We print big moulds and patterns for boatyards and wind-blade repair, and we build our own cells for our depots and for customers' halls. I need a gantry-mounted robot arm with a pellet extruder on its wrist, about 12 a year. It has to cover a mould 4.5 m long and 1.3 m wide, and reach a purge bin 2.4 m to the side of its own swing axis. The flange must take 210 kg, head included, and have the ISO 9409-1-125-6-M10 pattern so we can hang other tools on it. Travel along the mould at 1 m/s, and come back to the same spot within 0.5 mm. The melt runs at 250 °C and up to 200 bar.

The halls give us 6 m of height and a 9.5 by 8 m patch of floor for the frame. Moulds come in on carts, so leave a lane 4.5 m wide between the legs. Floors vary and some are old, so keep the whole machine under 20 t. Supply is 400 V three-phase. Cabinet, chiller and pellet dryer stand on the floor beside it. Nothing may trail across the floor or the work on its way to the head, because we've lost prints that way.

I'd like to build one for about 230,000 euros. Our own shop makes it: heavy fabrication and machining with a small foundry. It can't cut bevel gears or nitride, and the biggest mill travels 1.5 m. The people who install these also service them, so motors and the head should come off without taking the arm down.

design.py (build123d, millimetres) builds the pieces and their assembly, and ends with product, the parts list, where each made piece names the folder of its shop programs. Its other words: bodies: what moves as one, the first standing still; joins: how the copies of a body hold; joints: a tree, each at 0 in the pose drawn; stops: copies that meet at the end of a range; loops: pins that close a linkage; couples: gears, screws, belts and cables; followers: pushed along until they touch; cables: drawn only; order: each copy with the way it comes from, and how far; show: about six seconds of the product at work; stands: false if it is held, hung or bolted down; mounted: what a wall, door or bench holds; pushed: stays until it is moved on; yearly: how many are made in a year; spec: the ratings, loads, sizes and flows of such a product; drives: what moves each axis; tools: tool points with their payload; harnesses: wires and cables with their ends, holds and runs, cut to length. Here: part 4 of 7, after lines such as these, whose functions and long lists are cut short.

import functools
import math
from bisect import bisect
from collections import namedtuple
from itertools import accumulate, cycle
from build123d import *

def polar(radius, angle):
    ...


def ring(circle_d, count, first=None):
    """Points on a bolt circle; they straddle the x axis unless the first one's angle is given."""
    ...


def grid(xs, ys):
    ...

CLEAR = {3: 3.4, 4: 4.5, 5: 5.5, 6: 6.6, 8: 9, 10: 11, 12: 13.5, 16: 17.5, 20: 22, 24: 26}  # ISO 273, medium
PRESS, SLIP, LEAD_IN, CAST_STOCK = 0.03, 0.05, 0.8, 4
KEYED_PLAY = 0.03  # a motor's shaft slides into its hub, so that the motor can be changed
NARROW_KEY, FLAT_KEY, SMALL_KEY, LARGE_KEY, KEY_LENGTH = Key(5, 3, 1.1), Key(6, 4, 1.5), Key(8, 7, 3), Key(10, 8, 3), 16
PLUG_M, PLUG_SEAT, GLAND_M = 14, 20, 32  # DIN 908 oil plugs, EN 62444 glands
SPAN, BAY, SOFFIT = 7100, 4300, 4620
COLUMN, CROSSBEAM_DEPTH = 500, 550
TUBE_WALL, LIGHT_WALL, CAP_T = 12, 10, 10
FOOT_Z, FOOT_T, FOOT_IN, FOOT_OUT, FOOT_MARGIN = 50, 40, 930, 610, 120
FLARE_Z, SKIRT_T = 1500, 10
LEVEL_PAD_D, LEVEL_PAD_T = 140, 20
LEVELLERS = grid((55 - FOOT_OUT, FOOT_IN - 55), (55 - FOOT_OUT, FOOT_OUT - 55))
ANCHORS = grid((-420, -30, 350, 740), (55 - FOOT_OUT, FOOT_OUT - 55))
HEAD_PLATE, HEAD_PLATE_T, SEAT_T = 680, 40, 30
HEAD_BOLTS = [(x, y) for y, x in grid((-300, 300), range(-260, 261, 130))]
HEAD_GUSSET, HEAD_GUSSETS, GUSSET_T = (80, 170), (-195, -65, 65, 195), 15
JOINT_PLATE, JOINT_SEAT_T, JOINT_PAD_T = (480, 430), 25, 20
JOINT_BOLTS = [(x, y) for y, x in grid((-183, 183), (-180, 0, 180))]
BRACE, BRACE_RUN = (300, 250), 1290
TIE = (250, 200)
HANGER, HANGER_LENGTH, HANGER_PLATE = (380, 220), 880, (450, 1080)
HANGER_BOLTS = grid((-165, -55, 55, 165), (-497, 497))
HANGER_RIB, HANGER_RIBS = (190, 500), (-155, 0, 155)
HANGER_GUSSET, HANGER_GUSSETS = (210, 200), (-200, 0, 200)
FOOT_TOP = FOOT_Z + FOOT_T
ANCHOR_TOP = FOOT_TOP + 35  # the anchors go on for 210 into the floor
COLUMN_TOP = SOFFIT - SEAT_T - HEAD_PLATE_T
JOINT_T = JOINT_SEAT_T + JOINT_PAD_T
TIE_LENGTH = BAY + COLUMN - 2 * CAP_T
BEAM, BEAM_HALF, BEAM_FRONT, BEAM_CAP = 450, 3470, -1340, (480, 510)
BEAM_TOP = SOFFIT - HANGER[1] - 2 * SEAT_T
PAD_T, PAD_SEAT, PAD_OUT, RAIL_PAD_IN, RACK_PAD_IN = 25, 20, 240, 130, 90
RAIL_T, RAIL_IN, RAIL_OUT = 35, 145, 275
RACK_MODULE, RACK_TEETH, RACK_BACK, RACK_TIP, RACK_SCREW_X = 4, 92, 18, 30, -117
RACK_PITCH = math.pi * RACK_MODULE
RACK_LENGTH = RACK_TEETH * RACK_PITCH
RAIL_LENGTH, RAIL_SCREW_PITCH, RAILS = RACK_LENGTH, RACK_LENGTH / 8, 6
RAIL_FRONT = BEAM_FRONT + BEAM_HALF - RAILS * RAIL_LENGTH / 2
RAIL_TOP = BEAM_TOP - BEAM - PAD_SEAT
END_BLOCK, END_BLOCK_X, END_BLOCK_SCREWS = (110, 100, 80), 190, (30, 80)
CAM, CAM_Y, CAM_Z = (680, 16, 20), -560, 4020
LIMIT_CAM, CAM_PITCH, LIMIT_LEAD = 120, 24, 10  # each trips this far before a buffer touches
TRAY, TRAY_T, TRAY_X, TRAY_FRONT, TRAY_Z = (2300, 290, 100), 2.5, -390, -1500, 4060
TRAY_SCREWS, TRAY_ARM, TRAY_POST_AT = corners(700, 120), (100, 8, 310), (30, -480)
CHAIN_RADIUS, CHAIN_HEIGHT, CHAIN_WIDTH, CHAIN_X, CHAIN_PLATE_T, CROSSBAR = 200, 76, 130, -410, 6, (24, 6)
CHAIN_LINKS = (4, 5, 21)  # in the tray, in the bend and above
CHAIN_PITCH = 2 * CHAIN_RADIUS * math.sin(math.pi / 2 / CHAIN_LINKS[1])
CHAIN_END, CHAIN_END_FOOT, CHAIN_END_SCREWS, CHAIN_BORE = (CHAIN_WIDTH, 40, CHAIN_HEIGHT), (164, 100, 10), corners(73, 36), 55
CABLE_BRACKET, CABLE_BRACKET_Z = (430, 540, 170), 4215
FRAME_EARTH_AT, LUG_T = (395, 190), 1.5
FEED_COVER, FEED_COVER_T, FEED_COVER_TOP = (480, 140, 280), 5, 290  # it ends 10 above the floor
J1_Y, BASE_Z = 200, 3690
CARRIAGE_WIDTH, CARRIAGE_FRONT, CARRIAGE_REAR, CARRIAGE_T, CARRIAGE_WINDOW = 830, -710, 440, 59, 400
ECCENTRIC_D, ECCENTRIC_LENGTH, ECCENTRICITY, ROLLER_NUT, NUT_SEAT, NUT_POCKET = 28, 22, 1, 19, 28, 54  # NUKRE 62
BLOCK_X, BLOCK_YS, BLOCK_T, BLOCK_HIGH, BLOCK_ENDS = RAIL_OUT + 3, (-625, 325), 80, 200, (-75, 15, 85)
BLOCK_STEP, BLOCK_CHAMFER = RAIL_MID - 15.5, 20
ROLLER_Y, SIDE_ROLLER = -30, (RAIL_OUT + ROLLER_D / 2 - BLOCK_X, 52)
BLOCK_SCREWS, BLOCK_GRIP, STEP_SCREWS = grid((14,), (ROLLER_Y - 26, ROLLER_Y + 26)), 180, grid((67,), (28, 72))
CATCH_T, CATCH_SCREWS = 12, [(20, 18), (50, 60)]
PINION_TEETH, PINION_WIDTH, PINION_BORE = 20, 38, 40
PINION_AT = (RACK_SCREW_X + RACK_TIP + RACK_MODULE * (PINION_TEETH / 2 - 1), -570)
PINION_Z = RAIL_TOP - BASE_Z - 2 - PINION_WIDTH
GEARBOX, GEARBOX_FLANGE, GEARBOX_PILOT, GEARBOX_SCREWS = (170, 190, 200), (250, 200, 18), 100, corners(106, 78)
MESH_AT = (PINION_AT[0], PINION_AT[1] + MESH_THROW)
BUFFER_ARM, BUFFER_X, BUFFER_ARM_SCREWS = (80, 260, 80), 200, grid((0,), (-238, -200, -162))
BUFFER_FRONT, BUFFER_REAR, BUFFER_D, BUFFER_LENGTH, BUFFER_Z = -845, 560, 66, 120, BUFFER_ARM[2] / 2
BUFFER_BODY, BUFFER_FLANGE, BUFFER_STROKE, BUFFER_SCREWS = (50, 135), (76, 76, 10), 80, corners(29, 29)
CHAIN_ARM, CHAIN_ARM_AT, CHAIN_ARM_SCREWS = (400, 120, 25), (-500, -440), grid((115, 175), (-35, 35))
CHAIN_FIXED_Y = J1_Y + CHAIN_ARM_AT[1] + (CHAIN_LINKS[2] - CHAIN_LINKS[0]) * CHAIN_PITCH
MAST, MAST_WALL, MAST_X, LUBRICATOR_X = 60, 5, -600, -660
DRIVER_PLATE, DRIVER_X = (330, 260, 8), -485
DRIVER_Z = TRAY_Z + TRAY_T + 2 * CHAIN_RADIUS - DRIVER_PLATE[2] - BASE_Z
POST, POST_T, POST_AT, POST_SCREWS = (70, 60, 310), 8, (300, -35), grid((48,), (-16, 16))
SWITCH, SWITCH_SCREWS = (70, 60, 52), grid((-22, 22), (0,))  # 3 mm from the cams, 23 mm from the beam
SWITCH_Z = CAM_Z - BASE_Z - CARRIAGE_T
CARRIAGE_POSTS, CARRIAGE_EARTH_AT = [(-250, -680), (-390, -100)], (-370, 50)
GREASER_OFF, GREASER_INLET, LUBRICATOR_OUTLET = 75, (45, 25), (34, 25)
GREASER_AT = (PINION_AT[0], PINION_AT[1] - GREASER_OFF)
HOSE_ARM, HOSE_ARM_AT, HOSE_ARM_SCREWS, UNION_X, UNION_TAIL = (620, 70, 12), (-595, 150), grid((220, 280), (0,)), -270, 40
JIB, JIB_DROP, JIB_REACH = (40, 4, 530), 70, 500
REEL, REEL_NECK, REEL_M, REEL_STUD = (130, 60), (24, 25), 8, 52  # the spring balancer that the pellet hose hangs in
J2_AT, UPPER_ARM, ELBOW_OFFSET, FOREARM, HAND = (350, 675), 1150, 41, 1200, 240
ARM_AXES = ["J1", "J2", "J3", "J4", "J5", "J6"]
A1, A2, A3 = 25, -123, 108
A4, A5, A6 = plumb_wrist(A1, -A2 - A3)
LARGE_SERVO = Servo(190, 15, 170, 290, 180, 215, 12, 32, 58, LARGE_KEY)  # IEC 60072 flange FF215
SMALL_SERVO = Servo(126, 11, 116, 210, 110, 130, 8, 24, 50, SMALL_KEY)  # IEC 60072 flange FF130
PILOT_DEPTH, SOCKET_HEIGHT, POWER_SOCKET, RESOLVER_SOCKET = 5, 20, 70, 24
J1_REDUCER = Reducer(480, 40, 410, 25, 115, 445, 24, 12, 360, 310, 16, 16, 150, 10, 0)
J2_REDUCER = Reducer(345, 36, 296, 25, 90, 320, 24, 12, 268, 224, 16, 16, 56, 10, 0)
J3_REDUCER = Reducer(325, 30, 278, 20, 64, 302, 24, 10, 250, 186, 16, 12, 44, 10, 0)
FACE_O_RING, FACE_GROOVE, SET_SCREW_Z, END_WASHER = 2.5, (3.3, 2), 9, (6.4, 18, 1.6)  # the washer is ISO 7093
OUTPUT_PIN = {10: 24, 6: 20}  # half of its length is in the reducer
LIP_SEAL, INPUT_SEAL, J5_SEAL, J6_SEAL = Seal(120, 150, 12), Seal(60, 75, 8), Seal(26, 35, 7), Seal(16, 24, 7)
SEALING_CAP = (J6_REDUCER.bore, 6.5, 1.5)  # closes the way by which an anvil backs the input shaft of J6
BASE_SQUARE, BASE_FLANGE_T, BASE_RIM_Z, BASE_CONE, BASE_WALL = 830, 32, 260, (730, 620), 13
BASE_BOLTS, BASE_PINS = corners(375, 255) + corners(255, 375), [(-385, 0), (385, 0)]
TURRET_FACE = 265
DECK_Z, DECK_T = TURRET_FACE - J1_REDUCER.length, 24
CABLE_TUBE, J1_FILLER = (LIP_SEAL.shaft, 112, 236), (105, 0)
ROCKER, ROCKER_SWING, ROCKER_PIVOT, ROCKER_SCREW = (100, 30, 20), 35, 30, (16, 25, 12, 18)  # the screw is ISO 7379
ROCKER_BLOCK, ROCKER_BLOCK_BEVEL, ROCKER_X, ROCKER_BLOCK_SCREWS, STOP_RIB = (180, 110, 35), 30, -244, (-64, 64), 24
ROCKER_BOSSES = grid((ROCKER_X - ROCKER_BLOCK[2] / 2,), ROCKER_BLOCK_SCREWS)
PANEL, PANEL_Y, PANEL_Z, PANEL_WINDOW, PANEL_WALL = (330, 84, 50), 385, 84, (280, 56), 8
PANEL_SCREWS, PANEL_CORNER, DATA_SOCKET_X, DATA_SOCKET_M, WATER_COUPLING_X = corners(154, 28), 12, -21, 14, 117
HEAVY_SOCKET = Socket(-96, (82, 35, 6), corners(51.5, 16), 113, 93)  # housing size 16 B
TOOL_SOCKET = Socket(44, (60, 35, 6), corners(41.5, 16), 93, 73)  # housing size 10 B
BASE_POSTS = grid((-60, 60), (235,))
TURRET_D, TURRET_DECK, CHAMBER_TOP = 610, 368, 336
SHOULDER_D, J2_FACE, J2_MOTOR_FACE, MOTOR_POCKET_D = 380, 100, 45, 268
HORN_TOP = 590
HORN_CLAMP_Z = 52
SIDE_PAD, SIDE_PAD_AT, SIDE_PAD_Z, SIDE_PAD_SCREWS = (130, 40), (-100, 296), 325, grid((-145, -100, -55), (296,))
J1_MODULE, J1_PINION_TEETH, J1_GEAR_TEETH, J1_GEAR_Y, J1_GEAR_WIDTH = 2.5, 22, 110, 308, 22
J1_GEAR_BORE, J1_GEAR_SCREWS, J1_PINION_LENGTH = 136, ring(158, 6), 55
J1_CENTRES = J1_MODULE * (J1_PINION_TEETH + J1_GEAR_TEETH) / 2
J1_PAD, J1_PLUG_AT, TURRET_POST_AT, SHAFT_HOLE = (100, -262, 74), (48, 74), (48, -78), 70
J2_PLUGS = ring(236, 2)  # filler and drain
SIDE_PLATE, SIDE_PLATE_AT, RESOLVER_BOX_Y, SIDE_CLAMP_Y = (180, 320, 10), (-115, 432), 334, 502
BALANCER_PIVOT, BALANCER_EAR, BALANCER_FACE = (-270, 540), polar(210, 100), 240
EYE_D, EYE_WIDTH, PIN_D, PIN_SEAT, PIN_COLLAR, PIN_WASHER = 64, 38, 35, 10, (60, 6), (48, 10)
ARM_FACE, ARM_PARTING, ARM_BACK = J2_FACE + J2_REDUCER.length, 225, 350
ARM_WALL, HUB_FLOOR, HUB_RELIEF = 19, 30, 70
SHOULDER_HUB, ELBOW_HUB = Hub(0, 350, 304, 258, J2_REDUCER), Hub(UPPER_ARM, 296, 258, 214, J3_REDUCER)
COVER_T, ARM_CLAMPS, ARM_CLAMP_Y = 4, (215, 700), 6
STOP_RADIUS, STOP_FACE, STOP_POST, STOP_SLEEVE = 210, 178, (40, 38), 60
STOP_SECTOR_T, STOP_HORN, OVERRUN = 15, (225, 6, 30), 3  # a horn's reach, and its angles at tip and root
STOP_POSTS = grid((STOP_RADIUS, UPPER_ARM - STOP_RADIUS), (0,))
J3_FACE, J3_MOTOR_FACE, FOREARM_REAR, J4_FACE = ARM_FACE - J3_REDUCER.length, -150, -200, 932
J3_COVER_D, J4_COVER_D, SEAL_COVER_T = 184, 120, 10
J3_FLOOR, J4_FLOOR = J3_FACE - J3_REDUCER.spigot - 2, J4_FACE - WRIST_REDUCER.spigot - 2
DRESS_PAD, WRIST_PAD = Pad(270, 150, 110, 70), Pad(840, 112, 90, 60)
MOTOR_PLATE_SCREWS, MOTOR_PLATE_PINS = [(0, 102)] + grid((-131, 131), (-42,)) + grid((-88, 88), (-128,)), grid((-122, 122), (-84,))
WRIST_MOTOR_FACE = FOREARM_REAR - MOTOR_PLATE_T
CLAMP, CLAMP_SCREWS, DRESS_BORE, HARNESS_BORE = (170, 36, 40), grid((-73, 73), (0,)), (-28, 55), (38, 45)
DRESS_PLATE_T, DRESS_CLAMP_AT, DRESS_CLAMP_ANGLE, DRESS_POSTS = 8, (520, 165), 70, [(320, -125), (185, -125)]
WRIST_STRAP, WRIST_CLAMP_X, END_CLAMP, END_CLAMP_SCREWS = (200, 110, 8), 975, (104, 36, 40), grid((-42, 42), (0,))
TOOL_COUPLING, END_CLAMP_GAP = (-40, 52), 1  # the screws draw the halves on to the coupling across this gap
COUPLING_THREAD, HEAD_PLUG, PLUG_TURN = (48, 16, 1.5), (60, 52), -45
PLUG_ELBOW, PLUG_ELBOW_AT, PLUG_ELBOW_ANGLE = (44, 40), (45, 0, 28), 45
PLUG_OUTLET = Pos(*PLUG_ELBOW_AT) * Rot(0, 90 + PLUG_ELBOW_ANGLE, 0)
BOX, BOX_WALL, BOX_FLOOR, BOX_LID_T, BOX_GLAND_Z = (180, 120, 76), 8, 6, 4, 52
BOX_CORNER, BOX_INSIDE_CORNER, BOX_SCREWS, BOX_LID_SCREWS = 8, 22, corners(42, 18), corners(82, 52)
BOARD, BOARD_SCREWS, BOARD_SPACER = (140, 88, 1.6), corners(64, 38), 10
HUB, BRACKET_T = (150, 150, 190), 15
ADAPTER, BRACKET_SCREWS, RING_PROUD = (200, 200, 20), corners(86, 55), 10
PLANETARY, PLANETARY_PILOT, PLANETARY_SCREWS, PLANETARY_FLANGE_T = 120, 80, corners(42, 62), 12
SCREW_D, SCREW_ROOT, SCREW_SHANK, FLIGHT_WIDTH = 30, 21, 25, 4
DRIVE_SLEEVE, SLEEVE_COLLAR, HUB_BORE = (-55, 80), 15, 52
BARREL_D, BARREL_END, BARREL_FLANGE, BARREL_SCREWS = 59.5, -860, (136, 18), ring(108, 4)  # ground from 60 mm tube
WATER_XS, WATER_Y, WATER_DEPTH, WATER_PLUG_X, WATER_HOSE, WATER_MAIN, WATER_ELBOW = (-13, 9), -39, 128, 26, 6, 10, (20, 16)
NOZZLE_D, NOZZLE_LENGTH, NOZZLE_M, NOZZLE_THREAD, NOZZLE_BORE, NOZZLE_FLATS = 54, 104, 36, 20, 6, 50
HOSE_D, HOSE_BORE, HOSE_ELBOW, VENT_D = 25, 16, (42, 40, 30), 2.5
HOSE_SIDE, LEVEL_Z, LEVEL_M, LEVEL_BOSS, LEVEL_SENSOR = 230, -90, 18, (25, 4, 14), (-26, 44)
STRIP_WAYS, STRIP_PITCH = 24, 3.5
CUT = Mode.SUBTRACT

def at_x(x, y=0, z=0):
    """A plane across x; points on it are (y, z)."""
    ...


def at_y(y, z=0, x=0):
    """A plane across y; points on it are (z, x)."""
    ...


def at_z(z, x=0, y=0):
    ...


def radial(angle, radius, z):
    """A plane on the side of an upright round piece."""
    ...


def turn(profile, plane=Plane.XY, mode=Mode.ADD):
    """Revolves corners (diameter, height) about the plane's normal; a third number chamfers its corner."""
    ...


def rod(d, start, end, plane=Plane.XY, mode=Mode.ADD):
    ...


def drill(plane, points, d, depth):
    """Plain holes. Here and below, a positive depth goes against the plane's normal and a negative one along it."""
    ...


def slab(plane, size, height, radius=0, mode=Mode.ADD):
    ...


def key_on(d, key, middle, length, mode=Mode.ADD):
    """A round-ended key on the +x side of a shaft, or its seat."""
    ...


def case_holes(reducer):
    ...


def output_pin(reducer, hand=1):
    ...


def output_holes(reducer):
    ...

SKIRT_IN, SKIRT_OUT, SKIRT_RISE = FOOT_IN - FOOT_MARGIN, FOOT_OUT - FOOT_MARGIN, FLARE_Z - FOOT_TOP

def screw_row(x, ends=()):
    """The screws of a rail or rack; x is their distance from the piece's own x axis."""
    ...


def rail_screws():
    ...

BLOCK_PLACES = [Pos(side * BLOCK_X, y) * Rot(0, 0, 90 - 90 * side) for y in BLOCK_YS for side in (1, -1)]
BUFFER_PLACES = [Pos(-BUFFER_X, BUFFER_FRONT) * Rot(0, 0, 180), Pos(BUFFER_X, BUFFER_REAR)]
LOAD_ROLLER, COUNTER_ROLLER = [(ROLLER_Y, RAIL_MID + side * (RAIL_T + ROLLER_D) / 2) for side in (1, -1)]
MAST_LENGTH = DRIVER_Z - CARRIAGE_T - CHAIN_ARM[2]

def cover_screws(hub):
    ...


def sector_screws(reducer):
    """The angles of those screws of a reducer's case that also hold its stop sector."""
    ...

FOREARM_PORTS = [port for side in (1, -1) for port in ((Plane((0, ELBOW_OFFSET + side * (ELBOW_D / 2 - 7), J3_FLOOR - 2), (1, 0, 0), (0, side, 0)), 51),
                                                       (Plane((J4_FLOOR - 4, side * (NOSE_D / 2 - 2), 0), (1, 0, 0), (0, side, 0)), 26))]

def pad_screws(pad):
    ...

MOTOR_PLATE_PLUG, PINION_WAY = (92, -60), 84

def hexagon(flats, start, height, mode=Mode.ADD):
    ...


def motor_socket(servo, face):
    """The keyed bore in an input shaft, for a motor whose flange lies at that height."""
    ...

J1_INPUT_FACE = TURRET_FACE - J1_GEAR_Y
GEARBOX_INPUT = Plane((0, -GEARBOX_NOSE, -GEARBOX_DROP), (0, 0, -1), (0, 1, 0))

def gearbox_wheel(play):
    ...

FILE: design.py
def gearbox_pinion(play):
    return [(0, PILOT_DEPTH), (52 + play, PILOT_DEPTH), (52 + play, 70), (64 + play, 70), (64 + play, 110), (0, 110)]


def make_track_gearbox():
    """Hangs under the carriage; its neck passes up through the plate to the pinion."""
    with BuildPart() as gearbox:
        slab(Plane.XY, GEARBOX_FLANGE, -GEARBOX_FLANGE[2], 15)
        slab(Plane.XY, GEARBOX, -GEARBOX[2], 20)
        for z in range(-GEARBOX[2] + 24, -50, 22):
            for side in (-1, 1):
                slab(at_z(z, side * GEARBOX[0] / 2), (16, GEARBOX[1]), 10, mode=CUT)
        turn([(0, 0), (GEARBOX_PILOT - SLIP, 0), (GEARBOX_PILOT - SLIP, CARRIAGE_T), (84, PINION_Z - 4), (0, PINION_Z - 4)])
        slab(GEARBOX_INPUT, (LARGE_SERVO.flange,) * 2, 24, 14)
        rod(150, 0, 60, GEARBOX_INPUT)
        rod(LARGE_SERVO.pilot, 0, PILOT_DEPTH, GEARBOX_INPUT, CUT)
        drill(GEARBOX_INPUT, ring(LARGE_SERVO.circle, 4), 12, -24)
        drill(at_z(0), GEARBOX_SCREWS, CLEAR[16], GEARBOX_FLANGE[2])
        turn([*gearbox_wheel(0.2), (0, PINION_Z)], mode=CUT)
        turn(gearbox_pinion(0.2), GEARBOX_INPUT, CUT)
    return gearbox.part


def make_track_output():
    end = PINION_Z + PINION_WIDTH
    with BuildPart() as shaft:
        turn([*gearbox_wheel(0), (PINION_BORE + PRESS, PINION_Z), (PINION_BORE + PRESS, end, 1), (0, end)])
        key_on(PINION_BORE, LARGE_KEY, PINION_Z + PINION_WIDTH / 2, 32)
    return shaft.part


def make_track_input():
    with BuildPart() as shaft:
        turn(gearbox_pinion(0))
        motor_socket(LARGE_SERVO, 0)
    return shaft.part


def planet_carrier(play):
    return [(35 + play, -4), (35 + play, 25), (84 + play, 25), (84 + play, 63), (54.2, 63), (54.2, 55.8), (0, 55.8)]


def sun_shaft(play):
    return [(0, PILOT_DEPTH), (42 + play, PILOT_DEPTH), (42 + play, 56), (54 + play, 56), (54 + play, 64), (0, 64)]


PLANETARY_INPUT = Plane((0, 0, PLANETARY), (0, -1, 0), (0, 0, -1))


def make_planetary_gearbox():
    with BuildPart() as gearbox:
        slab(Plane.XY, (HUB[0] - 4, HUB[1] - 4), PLANETARY_FLANGE_T, 10)
        rod(115, 0, PLANETARY)
        rod(PLANETARY_PILOT - SLIP, -4, 0)
        slab(PLANETARY_INPUT, (SMALL_SERVO.body,) * 2, 24, 10)
        rod(SMALL_SERVO.pilot, 0, PILOT_DEPTH, PLANETARY_INPUT, CUT)
        drill(PLANETARY_INPUT, ring(SMALL_SERVO.circle, 4), 8, -18)
        drill(at_z(0), PLANETARY_SCREWS, CLEAR[8], -PLANETARY_FLANGE_T)
        turn([(0, -4), *planet_carrier(0.2)[:4], (0, 63)], mode=CUT)
        turn(sun_shaft(0.2), PLANETARY_INPUT, CUT)
    return gearbox.part


def make_planetary_output():
    with BuildPart() as shaft:
        turn([(0, -55), (SCREW_SHANK - SLIP, -55, 1), (SCREW_SHANK - SLIP, -4), *planet_carrier(0)])
        key_on(SCREW_SHANK, SMALL_KEY, -34, 36)
    return shaft.part


def make_planetary_input():
    with BuildPart() as shaft:
        turn(sun_shaft(0))
        motor_socket(SMALL_SERVO, 0)
    return shaft.part


def make_extruder_screw():
    """A square-pitch screw, with a keyed shank."""
    crest, shoulder, tip = SCREW_D - 0.3, DRIVE_SLEEVE[0], BARREL_END + NOZZLE_THREAD
    start, turns = tip + 16, 19
    with BuildPart() as flight:
        with BuildLine():
            Helix(SCREW_D, SCREW_D, SCREW_ROOT / 2)
        with BuildSketch(Plane.XZ):
            Polygon((7, 0), (crest / 2, 0), (crest / 2, FLIGHT_WIDTH), (7, FLIGHT_WIDTH), align=None)
        sweep(is_frenet=True)
    with BuildPart() as screw:
        neck = start + turns * SCREW_D + 8
        # The root grows toward the tip, and compresses the melt
        turn([(0, tip), (SCREW_ROOT + 4, tip + 12), (SCREW_ROOT + 4, tip + 180), (SCREW_ROOT - 3, tip + 360), (SCREW_ROOT - 3, neck), (crest, neck + 6),
              (crest, shoulder), (SCREW_SHANK - SLIP, shoulder), (SCREW_SHANK - SLIP, 25, 1), (0, 25)], Plane.XY.rotated((0, 0, 90)))
        key_on(SCREW_SHANK, SMALL_KEY, -8, 56)
        for k in range(turns):
            add(Pos(0, 0, start + k * SCREW_D) * flight.part)
    return screw.part


def make_band_heater(size):
    """A slit band, drawn shut by screws in its lugs; leads and thermocouple leave from the cap toward +y."""
    bore, d, length, (low, high) = size
    with BuildPart() as heater:
        turn([(bore, 0), (d, 0), (d, length), (bore, length)])
        slab(at_z(0.1 * length, 0, -d / 2 - 3), (22, 12), 0.8 * length)
        slab(at_z(0, 0, -d / 2), (3, 24), length, mode=CUT)
        for z in (0.3 * length, 0.7 * length):
            rod(6, -14, 14, at_x(0, -d / 2 - 4, z))
        slab(at_z(low, 0, d / 2 + 4), (20, 12), high - low)
    return heater.part


def make_level_sensor():
    """A threaded barrel with its lock nut and socket."""
    face, rear = LEVEL_SENSOR
    with BuildPart() as sensor:
        turn([(0, face), (LEVEL_M, face), (LEVEL_M, rear - 10), (12, rear - 10), (12, rear), (0, rear)])
        hexagon(24, 0, 4)
    return sensor.part


def make_water_elbow():
    reach, height = WATER_ELBOW
    with BuildPart() as elbow:
        add(make_bulkhead(PLUG_M, 17, 14, height + 8))
        rod(12, -reach, 0, at_y(0, height))
        rod(WATER_HOSE - 2, -reach, 0, at_y(0, height), CUT)
        rod(WATER_HOSE, -PANEL_WALL, height + 3, mode=CUT)
    return elbow.part


def make_cut_out():
    with BuildPart() as switch:
        turn([(0, -5), (4, -5), (4, 0), (16, 0), (16, 16, 1), (0, 16)])
    return switch.part


def make_pressure_sensor():
    with BuildPart() as sensor:
        rod(10, -16, 0)
        hexagon(14, 0, 8)
        rod(10, 8, 24)
    return sensor.part


def make_buffer():
    """A hydraulic shock absorber with a front flange."""
    (d, length), head = BUFFER_BODY, BUFFER_FLANGE[2] + 10 + BUFFER_STROKE
    with BuildPart() as buffer:
        turn([(0, -length), (d - 0.4, -length, 2), (d - 0.4, 0), (36, 0), (36, head), (BUFFER_D, head), (BUFFER_D, BUFFER_LENGTH, 5), (0, BUFFER_LENGTH)])
        slab(Plane.XY, BUFFER_FLANGE, BUFFER_FLANGE[2], 8)
        drill(at_z(0), BUFFER_SCREWS, CLEAR[8], -BUFFER_FLANGE[2])
    return buffer.part


def make_lubricator():
    with BuildPart() as cartridge:
        turn([(0, -20), (12, -20), (12, 0), (40, 0), (40, 50), (74, 60), (74, 190, 10), (0, 190)])
        rod(10, 0, LUBRICATOR_OUTLET[0], at_x(0, 0, LUBRICATOR_OUTLET[1]))
    return cartridge.part


def make_grease_nozzle():
    """A post, whose blade lays the grease on the tips of the pinion's teeth."""
    low, reach = PINION_Z - CARRIAGE_T + 4, GREASER_OFF - RACK_MODULE * (PINION_TEETH / 2 + 1) - 1
    with BuildPart() as nozzle:
        rod(8, -12, 0)
        hexagon(16, 0, low + PINION_WIDTH - 6)
        slab(at_z(low, 0, reach / 2), (6, reach), PINION_WIDTH - 8)
        rod(10, -GREASER_INLET[0], 0, at_y(0, GREASER_INLET[1]))
    return nozzle.part


def make_chain_end():
    """End link of the energy chain, with the strain relief that grips the cables."""
    with BuildPart() as end:
        slab(Plane.XY, CHAIN_END_FOOT, CHAIN_END_FOOT[2])
        slab(Plane.XY, (CHAIN_WIDTH, CHAIN_END_FOOT[1]), CHAIN_HEIGHT)
        slab(at_z(CHAIN_END_FOOT[2]), (CHAIN_WIDTH - 2 * CHAIN_PLATE_T, CHAIN_END_FOOT[1]), CHAIN_HEIGHT, mode=CUT)
        slab(Plane.XY, CHAIN_END, CHAIN_END[2])
        rod(CHAIN_BORE, -CHAIN_END[1], CHAIN_END[1], at_y(0, CHAIN_HEIGHT / 2), CUT)
        drill(at_z(0), CHAIN_END_SCREWS, 6, -CHAIN_END_FOOT[2])
    return end.part


def make_energy_chain():
    """Outer and inner links in turn, from the fixed end along +y and back over the bend."""
    lower, bend, upper = CHAIN_LINKS
    angles = [0] * lower + [180 * (k + 0.5) / bend for k in range(bend)] + [180] * upper
    pins = list(accumulate((Vector(polar(CHAIN_PITCH, angle)) for angle in angles), initial=Vector()))
    links = [Pos((a + b) / 2) * Rot(0, 0, angle) for a, b, angle in zip(pins, pins[1:], angles)]
    with BuildPart() as chain:
        for inset in (0, 1):
            with BuildSketch(at_x(CHAIN_WIDTH / 2 - inset * CHAIN_PLATE_T)):
                with Locations(*links[inset::2], links[-1]):
                    Rectangle(CHAIN_PITCH, CHAIN_HEIGHT)
                with Locations(*pins[1:-1]):
                    Circle(CHAIN_HEIGHT / 2 - 2 - 2 * inset)
            extrude(amount=-CHAIN_PLATE_T)
        mirror(about=Plane.YZ)
        with BuildSketch(at_x(0)):
            with Locations(*links), GridLocations(0, CHAIN_HEIGHT - CROSSBAR[1], 1, 2):
                Rectangle(*CROSSBAR)
        extrude(amount=CHAIN_WIDTH / 2 - CHAIN_PLATE_T, both=True)
    return chain.part


def make_reference_switch():
    """Three sensing faces: the middle one reads the reference cam, the others the limit cams."""
    with BuildPart() as switch:
        slab(Plane.XY, SWITCH, SWITCH[2] - 3, 6)
        for k in (-1, 0, 1):
            rod(CAM[1], 20, SWITCH[2], at_z(0, k * CAM_PITCH))
        drill(at_z(0), SWITCH_SCREWS, 6, -12)
        rod(12, -SWITCH[0] / 2 - 12, 0, at_x(0, 0, 20))
    return switch.part


def make_heavy_socket(size):
    """A heavy-duty rectangular socket in its bulkhead housing."""
    with BuildPart() as socket:
        slab(Plane.XY, (size.flange, 43), 4, 4)
        slab(Plane.XY, (size.hood, 42), 28, 6)
        slab(Plane.XY, (size.cutout[0] - 2, size.cutout[1] - 2), -PANEL_WALL, 6)
        drill(at_z(4), size.screws, CLEAR[4], 4)
    return socket.part


def make_bulkhead(m, flats, nose, height, bore=0):
    """A fitting that screws into a wall: round socket, hose union or cable gland."""
    with BuildPart() as fitting:
        rod(m, -PANEL_WALL, 0)
        hexagon(flats, 0, 6)
        turn([(0, 6), (nose, 6), (nose, height, 1), (0, height)])
        if bore:
            rod(bore, -PANEL_WALL, height, mode=CUT)
    return fitting.part


def make_hose_elbow():
    d, reach, height = HOSE_ELBOW
    with BuildPart() as elbow:
        add(make_bulkhead(GLAND_M, d + 4, d + 2, height + d / 2 + 2))
        rod(d, 0, reach, at_x(0, 0, height))
        rod(HOSE_BORE, 0, reach, at_x(0, 0, height), CUT)
        rod(HOSE_D, -PANEL_WALL, height + HOSE_D / 2, mode=CUT)
    return elbow.part


def make_tool_coupling():
    """The end piece of the conduit; its collars lie on either side of the clamp, and a foot on the strap clocks its sockets."""
    (rear, front), d, half = TOOL_COUPLING, DRESS_BORE[1], END_CLAMP[1] / 2 + 0.2
    foot, (m, length, _) = END_CLAMP[2] + END_CLAMP_GAP / 2 - 0.1, COUPLING_THREAD
    with BuildPart() as coupling:
        turn([(0, rear), (d + 9, rear, 2), (d + 9, -half), (d, -half), (d, half), (d + 9, half), (d + 9, front - length, 3), (0, front - length)])
        slab(at_z(rear, -foot / 2), (foot, d), -half - rear)
        rod(m, front - length, front)
    return coupling.part


def make_head_plug():
    """A keyed angled plug with a ring nut; its elbow leads the conduit back, so that the loop hangs out of the head's sweep."""
    (d, length), (elbow, reach), (m, depth, _) = HEAD_PLUG, PLUG_ELBOW, COUPLING_THREAD
    with BuildPart() as plug:
        turn([(0, 0), (d, 0, 1), (d, length, 8), (0, length)])
        rod(elbow - 4, 0, PLUG_ELBOW_AT[0], at_x(0, 0, PLUG_ELBOW_AT[2]))
        turn([(0, -elbow / 2), (elbow, -elbow / 2, 12), (elbow, reach, 2), (0, reach)], Plane(PLUG_OUTLET))
        drill(Plane.XY, [(0, 0)], m, -depth)
    return plug.part


def make_hose_union():
    """Screws into a plate, with a hose socket at each end; the lower one swivels."""
    with BuildPart() as union:
        add(make_bulkhead(GLAND_M, 38, GLAND_M, UNION_TAIL))
        rod(GLAND_M, -HOSE_ARM[2], 0)
        rod(GLAND_M - 2, -HOSE_ARM[2] - UNION_TAIL, 0)
        rod(HOSE_BORE, -HOSE_ARM[2] - UNION_TAIL, UNION_TAIL, mode=CUT)
    return union.part


def make_hose_reel():
    """A spring balancer: its drum hangs under a swivel stud, and pays out the cord at an even pull."""
    (d, width), (neck, drop) = REEL, REEL_NECK
    with BuildPart() as reel:
        turn([(0, -width / 2), (d, -width / 2, 10), (d, width / 2, 10), (0, width / 2)], at_y(0, -drop - d / 2))
        rod(neck, -2 * drop, 0)
        rod(REEL_M, 0, REEL_STUD)
    return reel.part


def make_oil_plug():
    with BuildPart() as plug:
        turn([(0, -10), (PLUG_M, -10), (PLUG_M, 0), (19, 0), (19, 3), (0, 3)])
        hexagon(6, 3, -5, CUT)
    return plug.part


def make_spacer_bolt(m, flats, length, stud):
    with BuildPart() as spacer:
        hexagon(flats, 0, length)
        rod(m, -stud, 0)
        rod(m, length - stud - 1, length, mode=CUT)
    return spacer.part


def make_terminal_strip():
    """Spring terminals in a row: eight for mains, four for earth that bond carrier and box, eight of thermocouple metals, four for signals."""
    with BuildPart() as strip:
        slab(Plane.XY, BOARD, BOARD[2])
        slab(at_z(BOARD[2]), (24, STRIP_WAYS * STRIP_PITCH + 2), 36)
        drill(at_z(BOARD[2]), BOARD_SCREWS, 3.2, BOARD[2])
    return strip.part


# ================================================================ Where the copies stand
Copy = namedtuple("Copy", "piece body group place")
COPIES = {}
HERE, FLIP = Location(), Rot(180, 0, 0)


def lay(body, frame, parts, group=None):
    """Enters copies of pieces, placed in a frame, on a body and in a sub-assembly."""
    for piece, places in parts.items():
        for place in places if isinstance(places, list) else [places]:
            place = place.location if isinstance(place, Plane) else place
            COPIES[f"{piece}-{len(each(piece)) + 1}"] = Copy(piece, body, group or body, frame * place)


def each(piece, group=None):
    return [name for name, copy in COPIES.items() if copy.piece == piece and group in (None, copy.group)]


def placed(piece, shape):
    return [COPIES[name].place * shape for name in each(piece)]


def on(plane, points=((0, 0),)):
    return [plane.location * Pos(*point) for point in points]


def under(plane, points=((0, 0),)):
    return [place * FLIP for place in on(plane, points)]


def facing(origin, x, z):
    return Plane(origin, x, z).location


def spin(angle):
    return Rot(0, 0, angle)


def point(frame, *at):
    return [round(v, 4) for v in (frame * Pos(*at)).position]


def way(frame, *along):
    return [round(v, 6) + 0.0 for v in ((frame * Pos(*along)).position - frame.position).normalized()]


def meshing(toward, teeth, driver_teeth, driver_angle=0):
    """The angle of a wheel that meshes with a driver, and lies in that direction from it."""
    return toward + 180 + 180 / teeth - (driver_angle - toward) * driver_teeth / teeth


def mitred(frame, mate, mitre):
    """The frame of a mitre gear, turned about its z until it meshes with its mate."""
    toward = [way(a.inverse() * b, 0, 0, 1) for a, b in ((frame, mate), (mate, frame))]
    return frame * spin(sum(math.degrees(math.atan2(y, x)) for x, y, _ in toward) + 180 / mitre.teeth)


def skirt_place(angle, reach):
    return spin(angle) * facing((0, -reach, FOOT_TOP), (1, 0, 0), (0, -SKIRT_RISE, reach - COLUMN / 2))


def plate_on_edge(origin, out, along):
    """A gusset centred on its corner, with its legs pointing out and along."""
    return facing(origin, out, Vector(out).cross(Vector(along))) * Pos(0, 0, -GUSSET_T / 2)


# ---------------------------------------------------------------- Portals
COLUMNS = {f"column {k + 1}": Pos(side * SPAN / 2, y) * spin(90 + 90 * side) for k, (y, side) in enumerate(grid((0, BAY), (-1, 1)))}
BRACE_FOOT, BRACE_HEAD = Vector(COLUMN / 2 + JOINT_T, 0, SOFFIT - JOINT_T - BRACE_RUN), Vector(COLUMN / 2 + JOINT_T + BRACE_RUN, 0, SOFFIT - JOINT_T)
BRACE_JOINTS = [facing(BRACE_FOOT, (0, 0, 1), (1, 0, 0)), facing(BRACE_HEAD, (1, 0, 0), (0, 0, -1))]

JOINT = {"Joint pad": at_z(-JOINT_PAD_T), "Joint bolt": on(at_z(0), JOINT_BOLTS)}
for number, (name, foot) in enumerate(COLUMNS.items(), 1):
    gussets = grid((90, 270), HEAD_GUSSETS) + grid((0,), HEAD_GUSSETS[1:3])
    lay("frame", foot, {
        "Levelling pad": on(at_z(0), LEVELLERS), "Levelling screw": on(at_z(LEVEL_PAD_T + 100), LEVELLERS),
        "Lock nut": on(at_z(FOOT_TOP), LEVELLERS), "Anchor": on(at_z(ANCHOR_TOP), ANCHORS), "Anchor nut": on(at_z(FOOT_TOP), ANCHORS),
        "Foot plate": at_z(FOOT_Z), "Column": at_z(FOOT_TOP), "Head plate": at_z(COLUMN_TOP), "Head bolt": under(at_z(COLUMN_TOP), HEAD_BOLTS),
        "Side skirt": [skirt_place(0, SKIRT_OUT), skirt_place(180, SKIRT_OUT) * Pos(0, 0, SKIRT_T) * Rot(0, 180, 0)],
        "Inner skirt": skirt_place(90, SKIRT_IN), "Outer skirt": skirt_place(270, SKIRT_OUT),
        "Head gusset": [spin(angle) * plate_on_edge((COLUMN / 2, off, COLUMN_TOP), (1, 0, 0), (0, 0, -1)) for angle, off in gussets],
        "Joint seat": BRACE_JOINTS[0] * Pos(0, 0, -JOINT_T)}, name)
    lay("frame", foot, {"Knee brace": facing((BRACE_FOOT + BRACE_HEAD) / 2, (0, 1, 0), (1, 0, 1))}, f"brace {number}")
    for joint in BRACE_JOINTS:
        lay("frame", foot * joint, JOINT, f"brace {number}")
CROSSBEAM_Z, HANGER_Z, TIE_Z = SOFFIT + CROSSBEAM_DEPTH / 2, SOFFIT - HANGER[1] / 2, SOFFIT + CROSSBEAM_DEPTH + JOINT_T
for number, foot in enumerate(COLUMNS.values()):
    end = at_x(CAP_T - COLUMN / 2, 0, CROSSBEAM_Z)
    lay("frame", foot, {"Crossbeam half": end, "Crossbeam cap": end.offset(-CAP_T), "Crossbeam seat": at_z(SOFFIT - SEAT_T),
                        "Joint seat": [BRACE_JOINTS[1] * Pos(0, 0, -JOINT_T), Pos(0, 0, TIE_Z - JOINT_T) * spin(90)]}, f"crossbeam {number // 2 + 1}")
for number, y in enumerate((0, BAY), 1):
    end = facing((0, HANGER_LENGTH / 2, HANGER_Z), (1, 0, 0), (0, -1, 0))
    lay("frame", Pos(0, y), {
        "Hanger": end, "Hanger cap": [end * Pos(0, 0, z) for z in (-CAP_T, HANGER_LENGTH)], "Hanger plate": at_z(BEAM_TOP + SEAT_T),
        "Hanger rib": [plate_on_edge((x, side * COLUMN / 2, SOFFIT), (0, side, 0), (0, 0, 1)) for x, side in grid(HANGER_RIBS, (-1, 1))],
        "Hanger gusset": [plate_on_edge((side * HANGER[0] / 2, off, SOFFIT), (side, 0, 0), (0, 0, -1)) for side, off in grid((-1, 1), HANGER_GUSSETS)],
        "Hanger bolt": on(at_z(BEAM_TOP + 2 * SEAT_T), HANGER_BOLTS)}, f"crossbeam {number}")
for number, side in enumerate((-1, 1), 1):
    end = facing((side * SPAN / 2, (BAY + TIE_LENGTH) / 2, TIE_Z + TIE[1] / 2), (1, 0, 0), (0, -1, 0))
    lay("frame", end, {"Tie": HERE, "Tie cap": [at_z(-CAP_T), at_z(TIE_LENGTH)]}, f"tie {number}")
    for y in (0, BAY):
        lay("frame", Pos(side * SPAN / 2, y, TIE_Z) * spin(90), JOINT, f"tie {number}")
RISER_X, RISER_ZS, RUNG_XS, RUNG_Z = -SPAN / 2 + 85, (1700, 2500, 3300, 4000), (-2900, -2150, -1400, -650), 4900
lay("frame", HERE, {"Cable bracket": at_x(RISER_X, COLUMN / 2, CABLE_BRACKET_Z),
                    "Feed cover": facing((RISER_X + 40, FOOT_OUT + FEED_COVER[0] / 2, FEED_COVER_TOP), (0, 1, 0), (0, 0, -1)),
                    "Cable rung": [facing((RISER_X + 40, COLUMN / 2, z), (1, 0, 0), (0, 1, 0)) for z in RISER_ZS]}, "column 1")
lay("frame", HERE, {"Cable rung": [at_y(COLUMN / 2, RUNG_Z, x) for x in RUNG_XS]}, "crossbeam 1")

# ---------------------------------------------------------------- Track
BEAM_MID, BEAM_Z = BEAM_FRONT + BEAM_HALF, BEAM_TOP - BEAM / 2
DROP_AT = (760, 4285)  # where the fixed cables come down to the tray
HALF_TURN = Pos(0, BEAM_MID) * spin(180) * Pos(0, -BEAM_MID)
TRAYS = [at_z(TRAY_Z, TRAY_X, TRAY_FRONT + (k + 0.5) * TRAY[0]).location * spin(90) for k in range(3)]
TRACK_RANGE = [RAIL_FRONT + END_BLOCK[0] - (J1_Y + BUFFER_FRONT - BUFFER_LENGTH),
               RAIL_FRONT + RAILS * RAIL_LENGTH - END_BLOCK[0] - (J1_Y + BUFFER_REAR + BUFFER_LENGTH)]
LIMIT_CAMS = [at_x(BEAM / 2, J1_Y + POST_AT[1] + end + side * (LIMIT_CAM / 2 - LIMIT_LEAD), CAM_Z + side * CAM_PITCH)
              for side, end in zip((-1, 1), TRACK_RANGE)]


def along_track(x, y, z):
    """A frame under the beam: x along it from the front of the rails, z down."""
    return facing((x, RAIL_FRONT + y, z), (0, 1, 0), (0, 0, -1))


lay("frame", HERE, {
    "Track beam half": [at_y(y, BEAM_Z) for y in (BEAM_FRONT, BEAM_MID)], "Beam seat": [at_z(BEAM_TOP, 0, y) for y in (0, BAY)],
    "Beam cap": [end * facing((0, BEAM_FRONT, BEAM_TOP + 3 - BEAM_CAP[1] / 2), (1, 0, 0), (0, -1, 0)) for end in (HERE, HALF_TURN)],
    **{pad: [side * along_track(0, k * RAIL_LENGTH, RAIL_TOP + PAD_SEAT) for k in range(RAILS)] for pad, side in (("Rail pad", HERE), ("Rack pad", HALF_TURN))},
    "Switch cam": at_x(BEAM / 2, CAM_Y, CAM_Z), "Limit cam": LIMIT_CAMS, "Cable rung": facing((-BEAM / 2, *DROP_AT), (0, 1, 0), (-1, 0, 0)),
    "Tray arm": [facing((-BEAM / 2, tray.position.Y + off, TRAY_Z - TRAY_ARM[0] / 2), (0, -1, 0), (-1, 0, 0)) for tray in TRAYS for off, _ in TRAY_SCREWS[::2]],
}, "track beam")
for side, k in grid((HERE, HALF_TURN), range(RAILS)):
    lay("frame", side * along_track(0, k * RAIL_LENGTH, RAIL_TOP), {"Rail": HERE, "Rail screw": on(at_z(RAIL_T - 13), rail_screws())})
for k in range(RAILS):
    lay("frame", along_track(RACK_SCREW_X, k * RACK_LENGTH, RAIL_TOP), {"Rack": HERE, "Rail screw": on(at_z(RAIL_T - 13), screw_row(0))})
for end in (HERE, HALF_TURN):
    lay("frame", end * along_track(-END_BLOCK_X, 0, RAIL_TOP - RAIL_T),
        {"End block": HERE, "End block screw": on(at_z(END_BLOCK[2] - 17), grid(END_BLOCK_SCREWS, (0,)))})
for tray in TRAYS:
    lay("frame", tray, {"Chain tray": HERE, "Tray screw": on(at_z(TRAY_T), TRAY_SCREWS)})

# ---------------------------------------------------------------- The frames of the links, and of what turns in them
CARRIAGE = Pos(0, J1_Y, BASE_Z)
DECK = CARRIAGE * Pos(0, 0, CARRIAGE_T)
BASE = CARRIAGE * facing((0, 0, 0), (0, -1, 0), (0, 0, -1))
TURRET = BASE * spin(A1) * Rot(90, 0, 0)
UPPER = TURRET * Pos(*J2_AT) * spin(-A2)
FORE = UPPER * Pos(UPPER_ARM, 0) * spin(-A3) * Pos(0, -ELBOW_OFFSET)
NECK = FORE * Pos(FOREARM, 0) * Rot(A4, 0, 0)
FORK = NECK * spin(-A5)
FLANGE = FORK * at_x(HAND).location * spin(A6)
BRACKET = FLANGE * spin(90) * Pos(0, 0, ADAPTER[2])
HEAD = BRACKET * facing((0, 0, BRACKET_T + HUB[0] / 2), (0, 0, 1), (0, 1, 0))
PANEL_FACE = BASE * facing((0, PANEL_Y + PANEL[2], PANEL_Z), (1, 0, 0), (0, 1, 0))
SPINNERS = {}  # body: the body that carries it, and a frame whose z is its axis


def lay_spinner(body, carrier, frame, parts, group=None):
    SPINNERS[body] = carrier, frame
    lay(body, frame, parts, group)


MOTORS = {}


def lay_motor(axis, carrier, servo, frame, angle=0, screw=None, on_shaft=()):
    """A motor with its screws; its rotor stands at that angle, and carries the pieces on its shaft."""
    size = "Large" if servo is LARGE_SERVO else "Small"
    kind = "Extruder" if axis == "screw" else size
    MOTORS[axis] = kind, servo, frame
    lay(carrier, frame, {f"{kind} motor": HERE, screw or f"{size} motor screw": under(at_z(-servo.flange_t), ring(servo.circle, 4))}, axis)
    lay_spinner(f"{axis} rotor", carrier, frame * spin(angle), {f"{kind} rotor": HERE, **dict(on_shaft)}, axis)
    if axis in ARM_AXES:
        lay(carrier, frame, {f"{size} motor seal": at_z(PILOT_DEPTH - 1)}, axis)
    if f"{axis} pinion" in on_shaft:
        lay(f"{axis} rotor", frame * spin(angle), {"Pinion set screw": radial(90, (servo.shaft - KEYED_PLAY) / 2 + 8, PILOT_DEPTH + SET_SCREW_Z)}, axis)


def lay_reducer(axis, kind, reducer, case, output, grip, holes=None):
    """A reducer's case and output, each given as body and frame, with their seals, screws and pin."""
    long = [polar(reducer.case_circle / 2, angle) for angle in sector_screws(reducer)]
    short = [at for at in case_holes(reducer) if all(math.dist(at, other) > 1 for other in long)]
    lay(*case, {f"{axis} reducer case": HERE, f"{kind} seal": at_z(-4), f"{kind} case screw": on(at_z(reducer.flange_t), short)}, axis)
    if long:
        lay(*case, {f"{axis} stop sector": at_z(reducer.flange_t), f"{axis} sector screw": on(at_z(reducer.flange_t + STOP_SECTOR_T), long)}, axis)
    pin = Pos(*output_pin(reducer), reducer.length - OUTPUT_PIN[reducer.pin] / 2) * spin(reducer.pin_angle)
    lay(*output, {f"{axis} reducer output": HERE, f"{axis} output screw": on(at_z(reducer.length + grip), holes or output_holes(reducer))}, axis)
    if axis == "J6":
        lay(*output, {"J6 output pin": pin, "Sealing cap": at_z(reducer.length - SEALING_CAP[1])}, axis)
    else:
        lay(*output, {"Output pin": pin, f"{kind} output seal": at_z(reducer.length - 1)}, axis)


def lay_bearing(kind, inner, outer, frame, group):
    lay(inner, frame, {f"{kind} inner ring": HERE}, group)
    lay(outer, frame, {f"{kind} outer ring": HERE}, group)


CLAMPS = {}


def lay_clamp(name, body, frame, kind="Twin clamp", screws=CLAMP_SCREWS, gap=0):
    CLAMPS[name], top = (kind, frame), 2 * CLAMP[2] + gap
    lay(body, frame, {kind: [HERE, Pos(0, 0, top) * FLIP], "Clamp screw": on(at_z(top), screws)}, name)


def lay_box(name, body, frame, box, inside, lid, glands):
    board = BOX_FLOOR + BOARD_SPACER
    lay(body, frame, {box: HERE, "Box screw": on(at_z(BOX_FLOOR), BOX_SCREWS), "Board spacer": on(at_z(BOX_FLOOR), BOARD_SCREWS),
                      inside: at_z(board), "Board screw": on(at_z(board + BOARD[2]), BOARD_SCREWS),
                      lid: at_z(BOX[2]), "Lid screw": on(at_z(BOX[2] + BOX_LID_T), BOX_LID_SCREWS)}, name)
    for angle, gland in zip((0, 180), glands):
        lay(body, frame * spin(angle), {gland: at_x(BOX[0] / 2, 0, BOX_GLAND_Z)}, name)


def shaft_end(z):
    return {"End washer": at_z(z), "End screw": at_z(z + END_WASHER[2])}


def key_place(d, z):
    return Pos(d / 2, 0, z)


# ---------------------------------------------------------------- Carriage
GEARBOX_AT = CARRIAGE * Pos(*PINION_AT)
SWITCH_AT = DECK * Pos(*POST_AT) * facing((0, 0, SWITCH_Z), (0, 0, 1), (-1, 0, 0))
lay("carriage", CARRIAGE, {"Carriage plate": HERE, "Mesh ring": at_z(0, *MESH_AT),
                           "Tie post": under(at_z(0), CARRIAGE_POSTS[:1]) + on(at_z(CARRIAGE_T), CARRIAGE_POSTS[1:]),
                           "Chain mast": at_z(DRIVER_Z - MAST_LENGTH, MAST_X, CHAIN_ARM_AT[1]),
                           "Driver plate": at_z(DRIVER_Z, DRIVER_X, CHAIN_ARM_AT[1]),
                           "Lubricator": under(at_z(CARRIAGE_T, LUBRICATOR_X, CHAIN_ARM_AT[1]))})
lay("carriage", DECK, {"Grease nozzle": at_z(0, *GREASER_AT), "Earth screw": at_z(LUG_T, *CARRIAGE_EARTH_AT)})
lay("frame", COPIES["Cable bracket-1"].place, {"Earth screw": at_z(CAP_T + LUG_T, *FRAME_EARTH_AT)}, "column 1")
lay("carriage", DECK * Pos(*CHAIN_ARM_AT), {"Chain arm": HERE, "Chain arm screw": on(at_z(CHAIN_ARM[2]), CHAIN_ARM_SCREWS)})
lay("carriage", DECK * Pos(*HOSE_ARM_AT), {"Hose arm": HERE, "Hose arm screw": on(at_z(HOSE_ARM[2]), HOSE_ARM_SCREWS), "Hose union": at_z(HOSE_ARM[2], UNION_X)})
JIB_ROOT = CARRIAGE * Pos(MAST_X - MAST / 2, CHAIN_ARM_AT[1], DRIVER_Z - JIB_DROP)
lay("carriage", JIB_ROOT, {"Hose jib": facing((0, 0, 0), (0, -1, 0), (-1, 0, 0)), "Hose reel": at_z(-JIB[0] / 2, -JIB_REACH), "Reel nut": at_z(JIB[0] / 2, -JIB_REACH)})
CHAIN_ENDS = {"frame": (Pos(CHAIN_X, CHAIN_FIXED_Y, TRAY_Z + TRAY_T), TRAY_T),
              "carriage": (CARRIAGE * Pos(CHAIN_X, CHAIN_ARM_AT[1], DRIVER_Z + DRIVER_PLATE[2]), DRIVER_PLATE[2])}
for body, (place, grip) in CHAIN_ENDS.items():
    lay(body, place, {"Chain end": HERE, "Chain end screw": under(at_z(-grip), CHAIN_END_SCREWS)})
lay("frame", CHAIN_ENDS["frame"][0] * Pos(*TRAY_POST_AT), {"Tie post": HERE, "Post nut": under(at_z(-TRAY_T))})
lay("carriage", CHAIN_ENDS["frame"][0], {"Energy chain": Pos(0, CHAIN_END_FOOT[1] / 2, CHAIN_HEIGHT / 2)})
lay("carriage", DECK * Pos(*POST_AT), {"Switch post": HERE, "Post screw": on(at_z(POST_T), POST_SCREWS)})
lay("carriage", SWITCH_AT, {"Reference switch": HERE, "Switch screw": under(at_z(-POST_T), SWITCH_SCREWS)})
for place in BUFFER_PLACES:
    lay("carriage", DECK * place, {"Buffer arm": HERE, "Buffer arm screw": on(at_z(BUFFER_ARM[2] - 17), BUFFER_ARM_SCREWS),
                                   "Buffer": at_y(0, BUFFER_Z), "Buffer screw": on(at_y(BUFFER_FLANGE[2], BUFFER_Z), BUFFER_SCREWS)})
BLOCKS = {f"roller block {number}": place for number, place in enumerate(BLOCK_PLACES, 1)}
for block, place in BLOCKS.items():
    catch = Plane((0, BLOCK_ENDS[2] + CATCH_T, 0), (1, 0, 0), (0, -1, 0))
    lay("carriage", DECK * place, {
        "Roller block": HERE, "Block screw": on(at_z(BLOCK_GRIP), BLOCK_SCREWS), "Step screw": on(at_z(BLOCK_STEP), STEP_SCREWS),
        "Roller nut": on(at_x(NUT_SEAT), [LOAD_ROLLER, COUNTER_ROLLER]), "Catch plate": catch, "Catch screw": under(catch, CATCH_SCREWS)}, block)
    for kind, stud in zip(("Roller", "Eccentric roller", "Roller"), under(at_x(0), [LOAD_ROLLER, COUNTER_ROLLER]) + on(at_z(BLOCK_STEP), [SIDE_ROLLER])):
        lay("carriage", DECK * place, {f"{kind} stud": stud}, block)
        lay_spinner(f"roller {len(SPINNERS) + 1}", "carriage", DECK * place * stud, {kind: HERE}, block)
PINION_ANGLE = 180 + math.degrees((J1_Y + PINION_AT[1] - RAIL_FRONT) % RACK_PITCH / (RACK_MODULE * PINION_TEETH / 2))
lay("carriage", GEARBOX_AT, {"Track gearbox": HERE, "Gearbox screw": under(at_z(-GEARBOX_FLANGE[2]), GEARBOX_SCREWS)})
lay_spinner("track pinion", "carriage", GEARBOX_AT * spin(PINION_ANGLE), {"Track gearbox output": HERE, "Track pinion": at_z(PINION_Z)})
lay_motor("track", "carriage", LARGE_SERVO, GEARBOX_AT * GEARBOX_INPUT.location, on_shaft={"Track gearbox input": HERE})

# ---------------------------------------------------------------- Base and turret
J1_AT, J1_OUT = TURRET * at_y(TURRET_FACE).location * FLIP, BASE * Pos(0, 0, TURRET_FACE) * FLIP
SIDE = TURRET * at_z(SIDE_PAD_Z + SIDE_PLATE[2], SIDE_PLATE_AT[0]).location
RESOLVER_BOX = SIDE * Pos(0, RESOLVER_BOX_Y) * spin(180)
lay("carriage", BASE, {"Base": HERE, "Base bolt": on(at_z(BASE_FLANGE_T), BASE_BOLTS), "Base pin": on(at_z(-35), BASE_PINS),
                       "Lip seal": at_z(DECK_Z - LIP_SEAL.width), "Tie post": under(at_z(DECK_Z - DECK_T), BASE_POSTS),
                       "Oil plug": under(at_z(DECK_Z - DECK_T), [J1_FILLER]),
                       "Rocker block screw": under(at_z(DECK_Z - DECK_T), ROCKER_BOSSES)}, "base")
ROCKER_AT = BASE * at_x(ROCKER_X, 0, DECK_Z + ROCKER_PIVOT).location
lay("carriage", ROCKER_AT, {"Rocker block": HERE, "Rocker screw": at_z(0.5)}, "base")
lay("rocker", ROCKER_AT, {"Stop rocker": at_z(0.25 - ROCKER[2])}, "base")
lay("carriage", PANEL_FACE, {
    "Connector box": at_z(-PANEL[2]), "Connector box screw": on(at_z(0), PANEL_SCREWS), "Heavy socket": at_z(0, HEAVY_SOCKET.x),
    "Tool socket": at_z(0, TOOL_SOCKET.x), "Socket screw": [place for socket in (HEAVY_SOCKET, TOOL_SOCKET) for place in on(at_z(4, socket.x), socket.screws)],
    "Data socket": at_z(0, DATA_SOCKET_X), "Water coupling": at_z(0, WATER_COUPLING_X)}, "base")
lay("turret", TURRET, {"Turret": HERE, "Cable tube": at_y(TURRET_DECK - CABLE_TUBE[2]),
                       "Oil plug": on(at_y(TURRET_DECK), [J1_PLUG_AT]) + under(at_z(J2_MOTOR_FACE, *J2_AT), J2_PLUGS),
                       "Tie post": on(at_y(TURRET_DECK), [TURRET_POST_AT]), "Side plate": at_z(SIDE_PAD_Z, *SIDE_PLATE_AT),
                       "Side plate screw": on(at_z(SIDE_PAD_Z + SIDE_PLATE[2]), SIDE_PAD_SCREWS)})
lay_reducer("J1", "J1", J1_REDUCER, ("turret", J1_AT), ("carriage", J1_OUT), DECK_T)
lay_spinner("centre gear", "turret", J1_AT, {"J1 reducer input": HERE, "Centre gear": under(at_z(J1_INPUT_FACE)),
                                             "Centre gear screw": under(at_z(J1_INPUT_FACE - J1_GEAR_WIDTH + 9), J1_GEAR_SCREWS)}, "J1")
lay_motor("J1", "turret", LARGE_SERVO, J1_AT * Pos(-J1_CENTRES, 0, TURRET_FACE - TURRET_DECK) * spin(90),
          meshing(180, J1_PINION_TEETH, J1_GEAR_TEETH) - 90, on_shaft={"J1 pinion": at_z(PILOT_DEPTH)})
lay_reducer("J2", "J2", J2_REDUCER, ("turret", TURRET * Pos(*J2_AT, J2_FACE)), ("upper arm", UPPER * Pos(0, 0, J2_FACE)), HUB_FLOOR)
lay_motor("J2", "turret", LARGE_SERVO, TURRET * Pos(*J2_AT, J2_MOTOR_FACE) * spin(180), on_shaft={"J2 reducer input": at_z(J2_FACE - J2_MOTOR_FACE)})
lay_box("resolver box", "turret", RESOLVER_BOX, "Junction box", "Resolver board", "Box lid", ("Small gland", "Large gland"))
lay_clamp("horn", "turret", TURRET * at_y(HORN_TOP, HORN_CLAMP_Z, BALANCER_PIVOT[0]).location)
lay_clamp("side", "turret", SIDE * Pos(0, SIDE_CLAMP_Y) * spin(90))

# ---------------------------------------------------------------- Balancer and upper arm
EYE_Z = BALANCER_FACE + (EYE_WIDTH + 1) / 2
EAR = UPPER * Pos(*BALANCER_EAR, EYE_Z)
STRUT = (TURRET.inverse() * EAR).position - Vector(*BALANCER_PIVOT, EYE_Z)
BALANCER = TURRET * Pos(*BALANCER_PIVOT, EYE_Z) * spin(math.degrees(math.atan2(STRUT.Y, STRUT.X)))
lay("balancer", BALANCER, {"Balancer cylinder": HERE})
lay("balancer rod", BALANCER, {"Balancer rod": Pos(STRUT.length, 0)})
for body, pivot in (("turret", TURRET * Pos(*BALANCER_PIVOT)), ("upper arm", UPPER * Pos(*BALANCER_EAR))):
    lay(body, pivot, {"Balancer pin": at_z(BALANCER_FACE), "Balancer washer": at_z(BALANCER_FACE + EYE_WIDTH + 1),
                      "Balancer screw": at_z(BALANCER_FACE + EYE_WIDTH + 1 + PIN_WASHER[1])})
lay("upper arm", UPPER, {"Upper arm": HERE})
for post in under(at_z(STOP_FACE), STOP_POSTS):
    lay("upper arm", UPPER * post, {"Stop post": HERE, "Stop sleeve": at_z(PIN_COLLAR[1]), "Stop screw": at_z(PIN_COLLAR[1] + STOP_POST[1] - 16)})
for cover, hub in (("Shoulder cover", SHOULDER_HUB), ("Elbow cover", ELBOW_HUB)):
    lay("upper arm", UPPER * Pos(hub.x, 0), {cover: at_z(ARM_BACK), "Cover screw": on(at_z(ARM_BACK + COVER_T), cover_screws(hub)),
                                             "Oil plug": at_z(ARM_FACE + HUB_FLOOR)})
for name, x in zip(("shoulder", "elbow"), ARM_CLAMPS):
    lay_clamp(name, "upper arm", UPPER * Pos(x, ARM_CLAMP_Y, ARM_BACK) * spin(90))

# ---------------------------------------------------------------- Forearm
J3_AT = FORE * Pos(0, ELBOW_OFFSET)
SHAFTS = FORE * at_x(0).location
lay_reducer("J3", "J3", J3_REDUCER, ("forearm", J3_AT * Pos(0, 0, J3_FACE)), ("upper arm", UPPER * Pos(UPPER_ARM, 0, J3_FACE)), HUB_FLOOR)
lay_motor("J3", "forearm", LARGE_SERVO, J3_AT * Pos(0, 0, J3_MOTOR_FACE) * spin(90), screw="Elbow motor screw",
          on_shaft={"J3 reducer input": at_z(J3_FACE - J3_MOTOR_FACE)})
lay("forearm", FORE, {
    "Forearm": HERE, "Motor plate": at_x(WRIST_MOTOR_FACE), "Motor plate screw": under(at_x(WRIST_MOTOR_FACE + 11), MOTOR_PLATE_SCREWS),
    "Motor plate pin": on(at_x(FOREARM_REAR - 10), MOTOR_PLATE_PINS), "Oil plug": under(at_x(WRIST_MOTOR_FACE), [MOTOR_PLATE_PLUG]),
    "Dress plate": at_y(DRESS_PAD.top, 0, DRESS_PAD.x), "Wrist strap": at_y(WRIST_PAD.top, 0, WRIST_PAD.x),
    "Pad screw": [place for pad in (DRESS_PAD, WRIST_PAD) for place in on(at_y(pad.top + DRESS_PLATE_T), pad_screws(pad))],
    "Tie post": [at_y(DRESS_PAD.top + DRESS_PLATE_T, z, x) for x, z in DRESS_POSTS]})
lay("forearm", FORE, {"Oil plug": [plane for plane, _ in FOREARM_PORTS]})
for axis, floor in (("J3", J3_AT * Pos(0, 0, J3_FLOOR)), ("J4", SHAFTS * Pos(0, 0, J4_FLOOR))):
    lay("forearm", floor, {f"{axis} seal cover": at_z(-SEAL_COVER_T), "Input seal": at_z(-INPUT_SEAL.width)}, axis)
lay_clamp("dress", "forearm", FORE * at_y(DRESS_PAD.top + DRESS_PLATE_T, *DRESS_CLAMP_AT[::-1]).location * spin(180 + DRESS_CLAMP_ANGLE))
lay_clamp("cuff", "forearm", FORE * at_y(WRIST_PAD.top + WRIST_STRAP[2], 0, WRIST_CLAMP_X).location, "End clamp", END_CLAMP_SCREWS, END_CLAMP_GAP)
lay("forearm", CLAMPS["cuff"][1], {"Tool coupling": at_y(0, END_CLAMP[2] + END_CLAMP_GAP / 2)}, "cuff")
lay("forearm", COPIES["Tool coupling-1"].place * spin(PLUG_TURN), {"Head plug": at_z(TOOL_COUPLING[1] - COUPLING_THREAD[1])}, "cuff")
KEY_OF = {"J4": "Shaft key", "J5": "Shaft key", "J6": "Narrow key"}
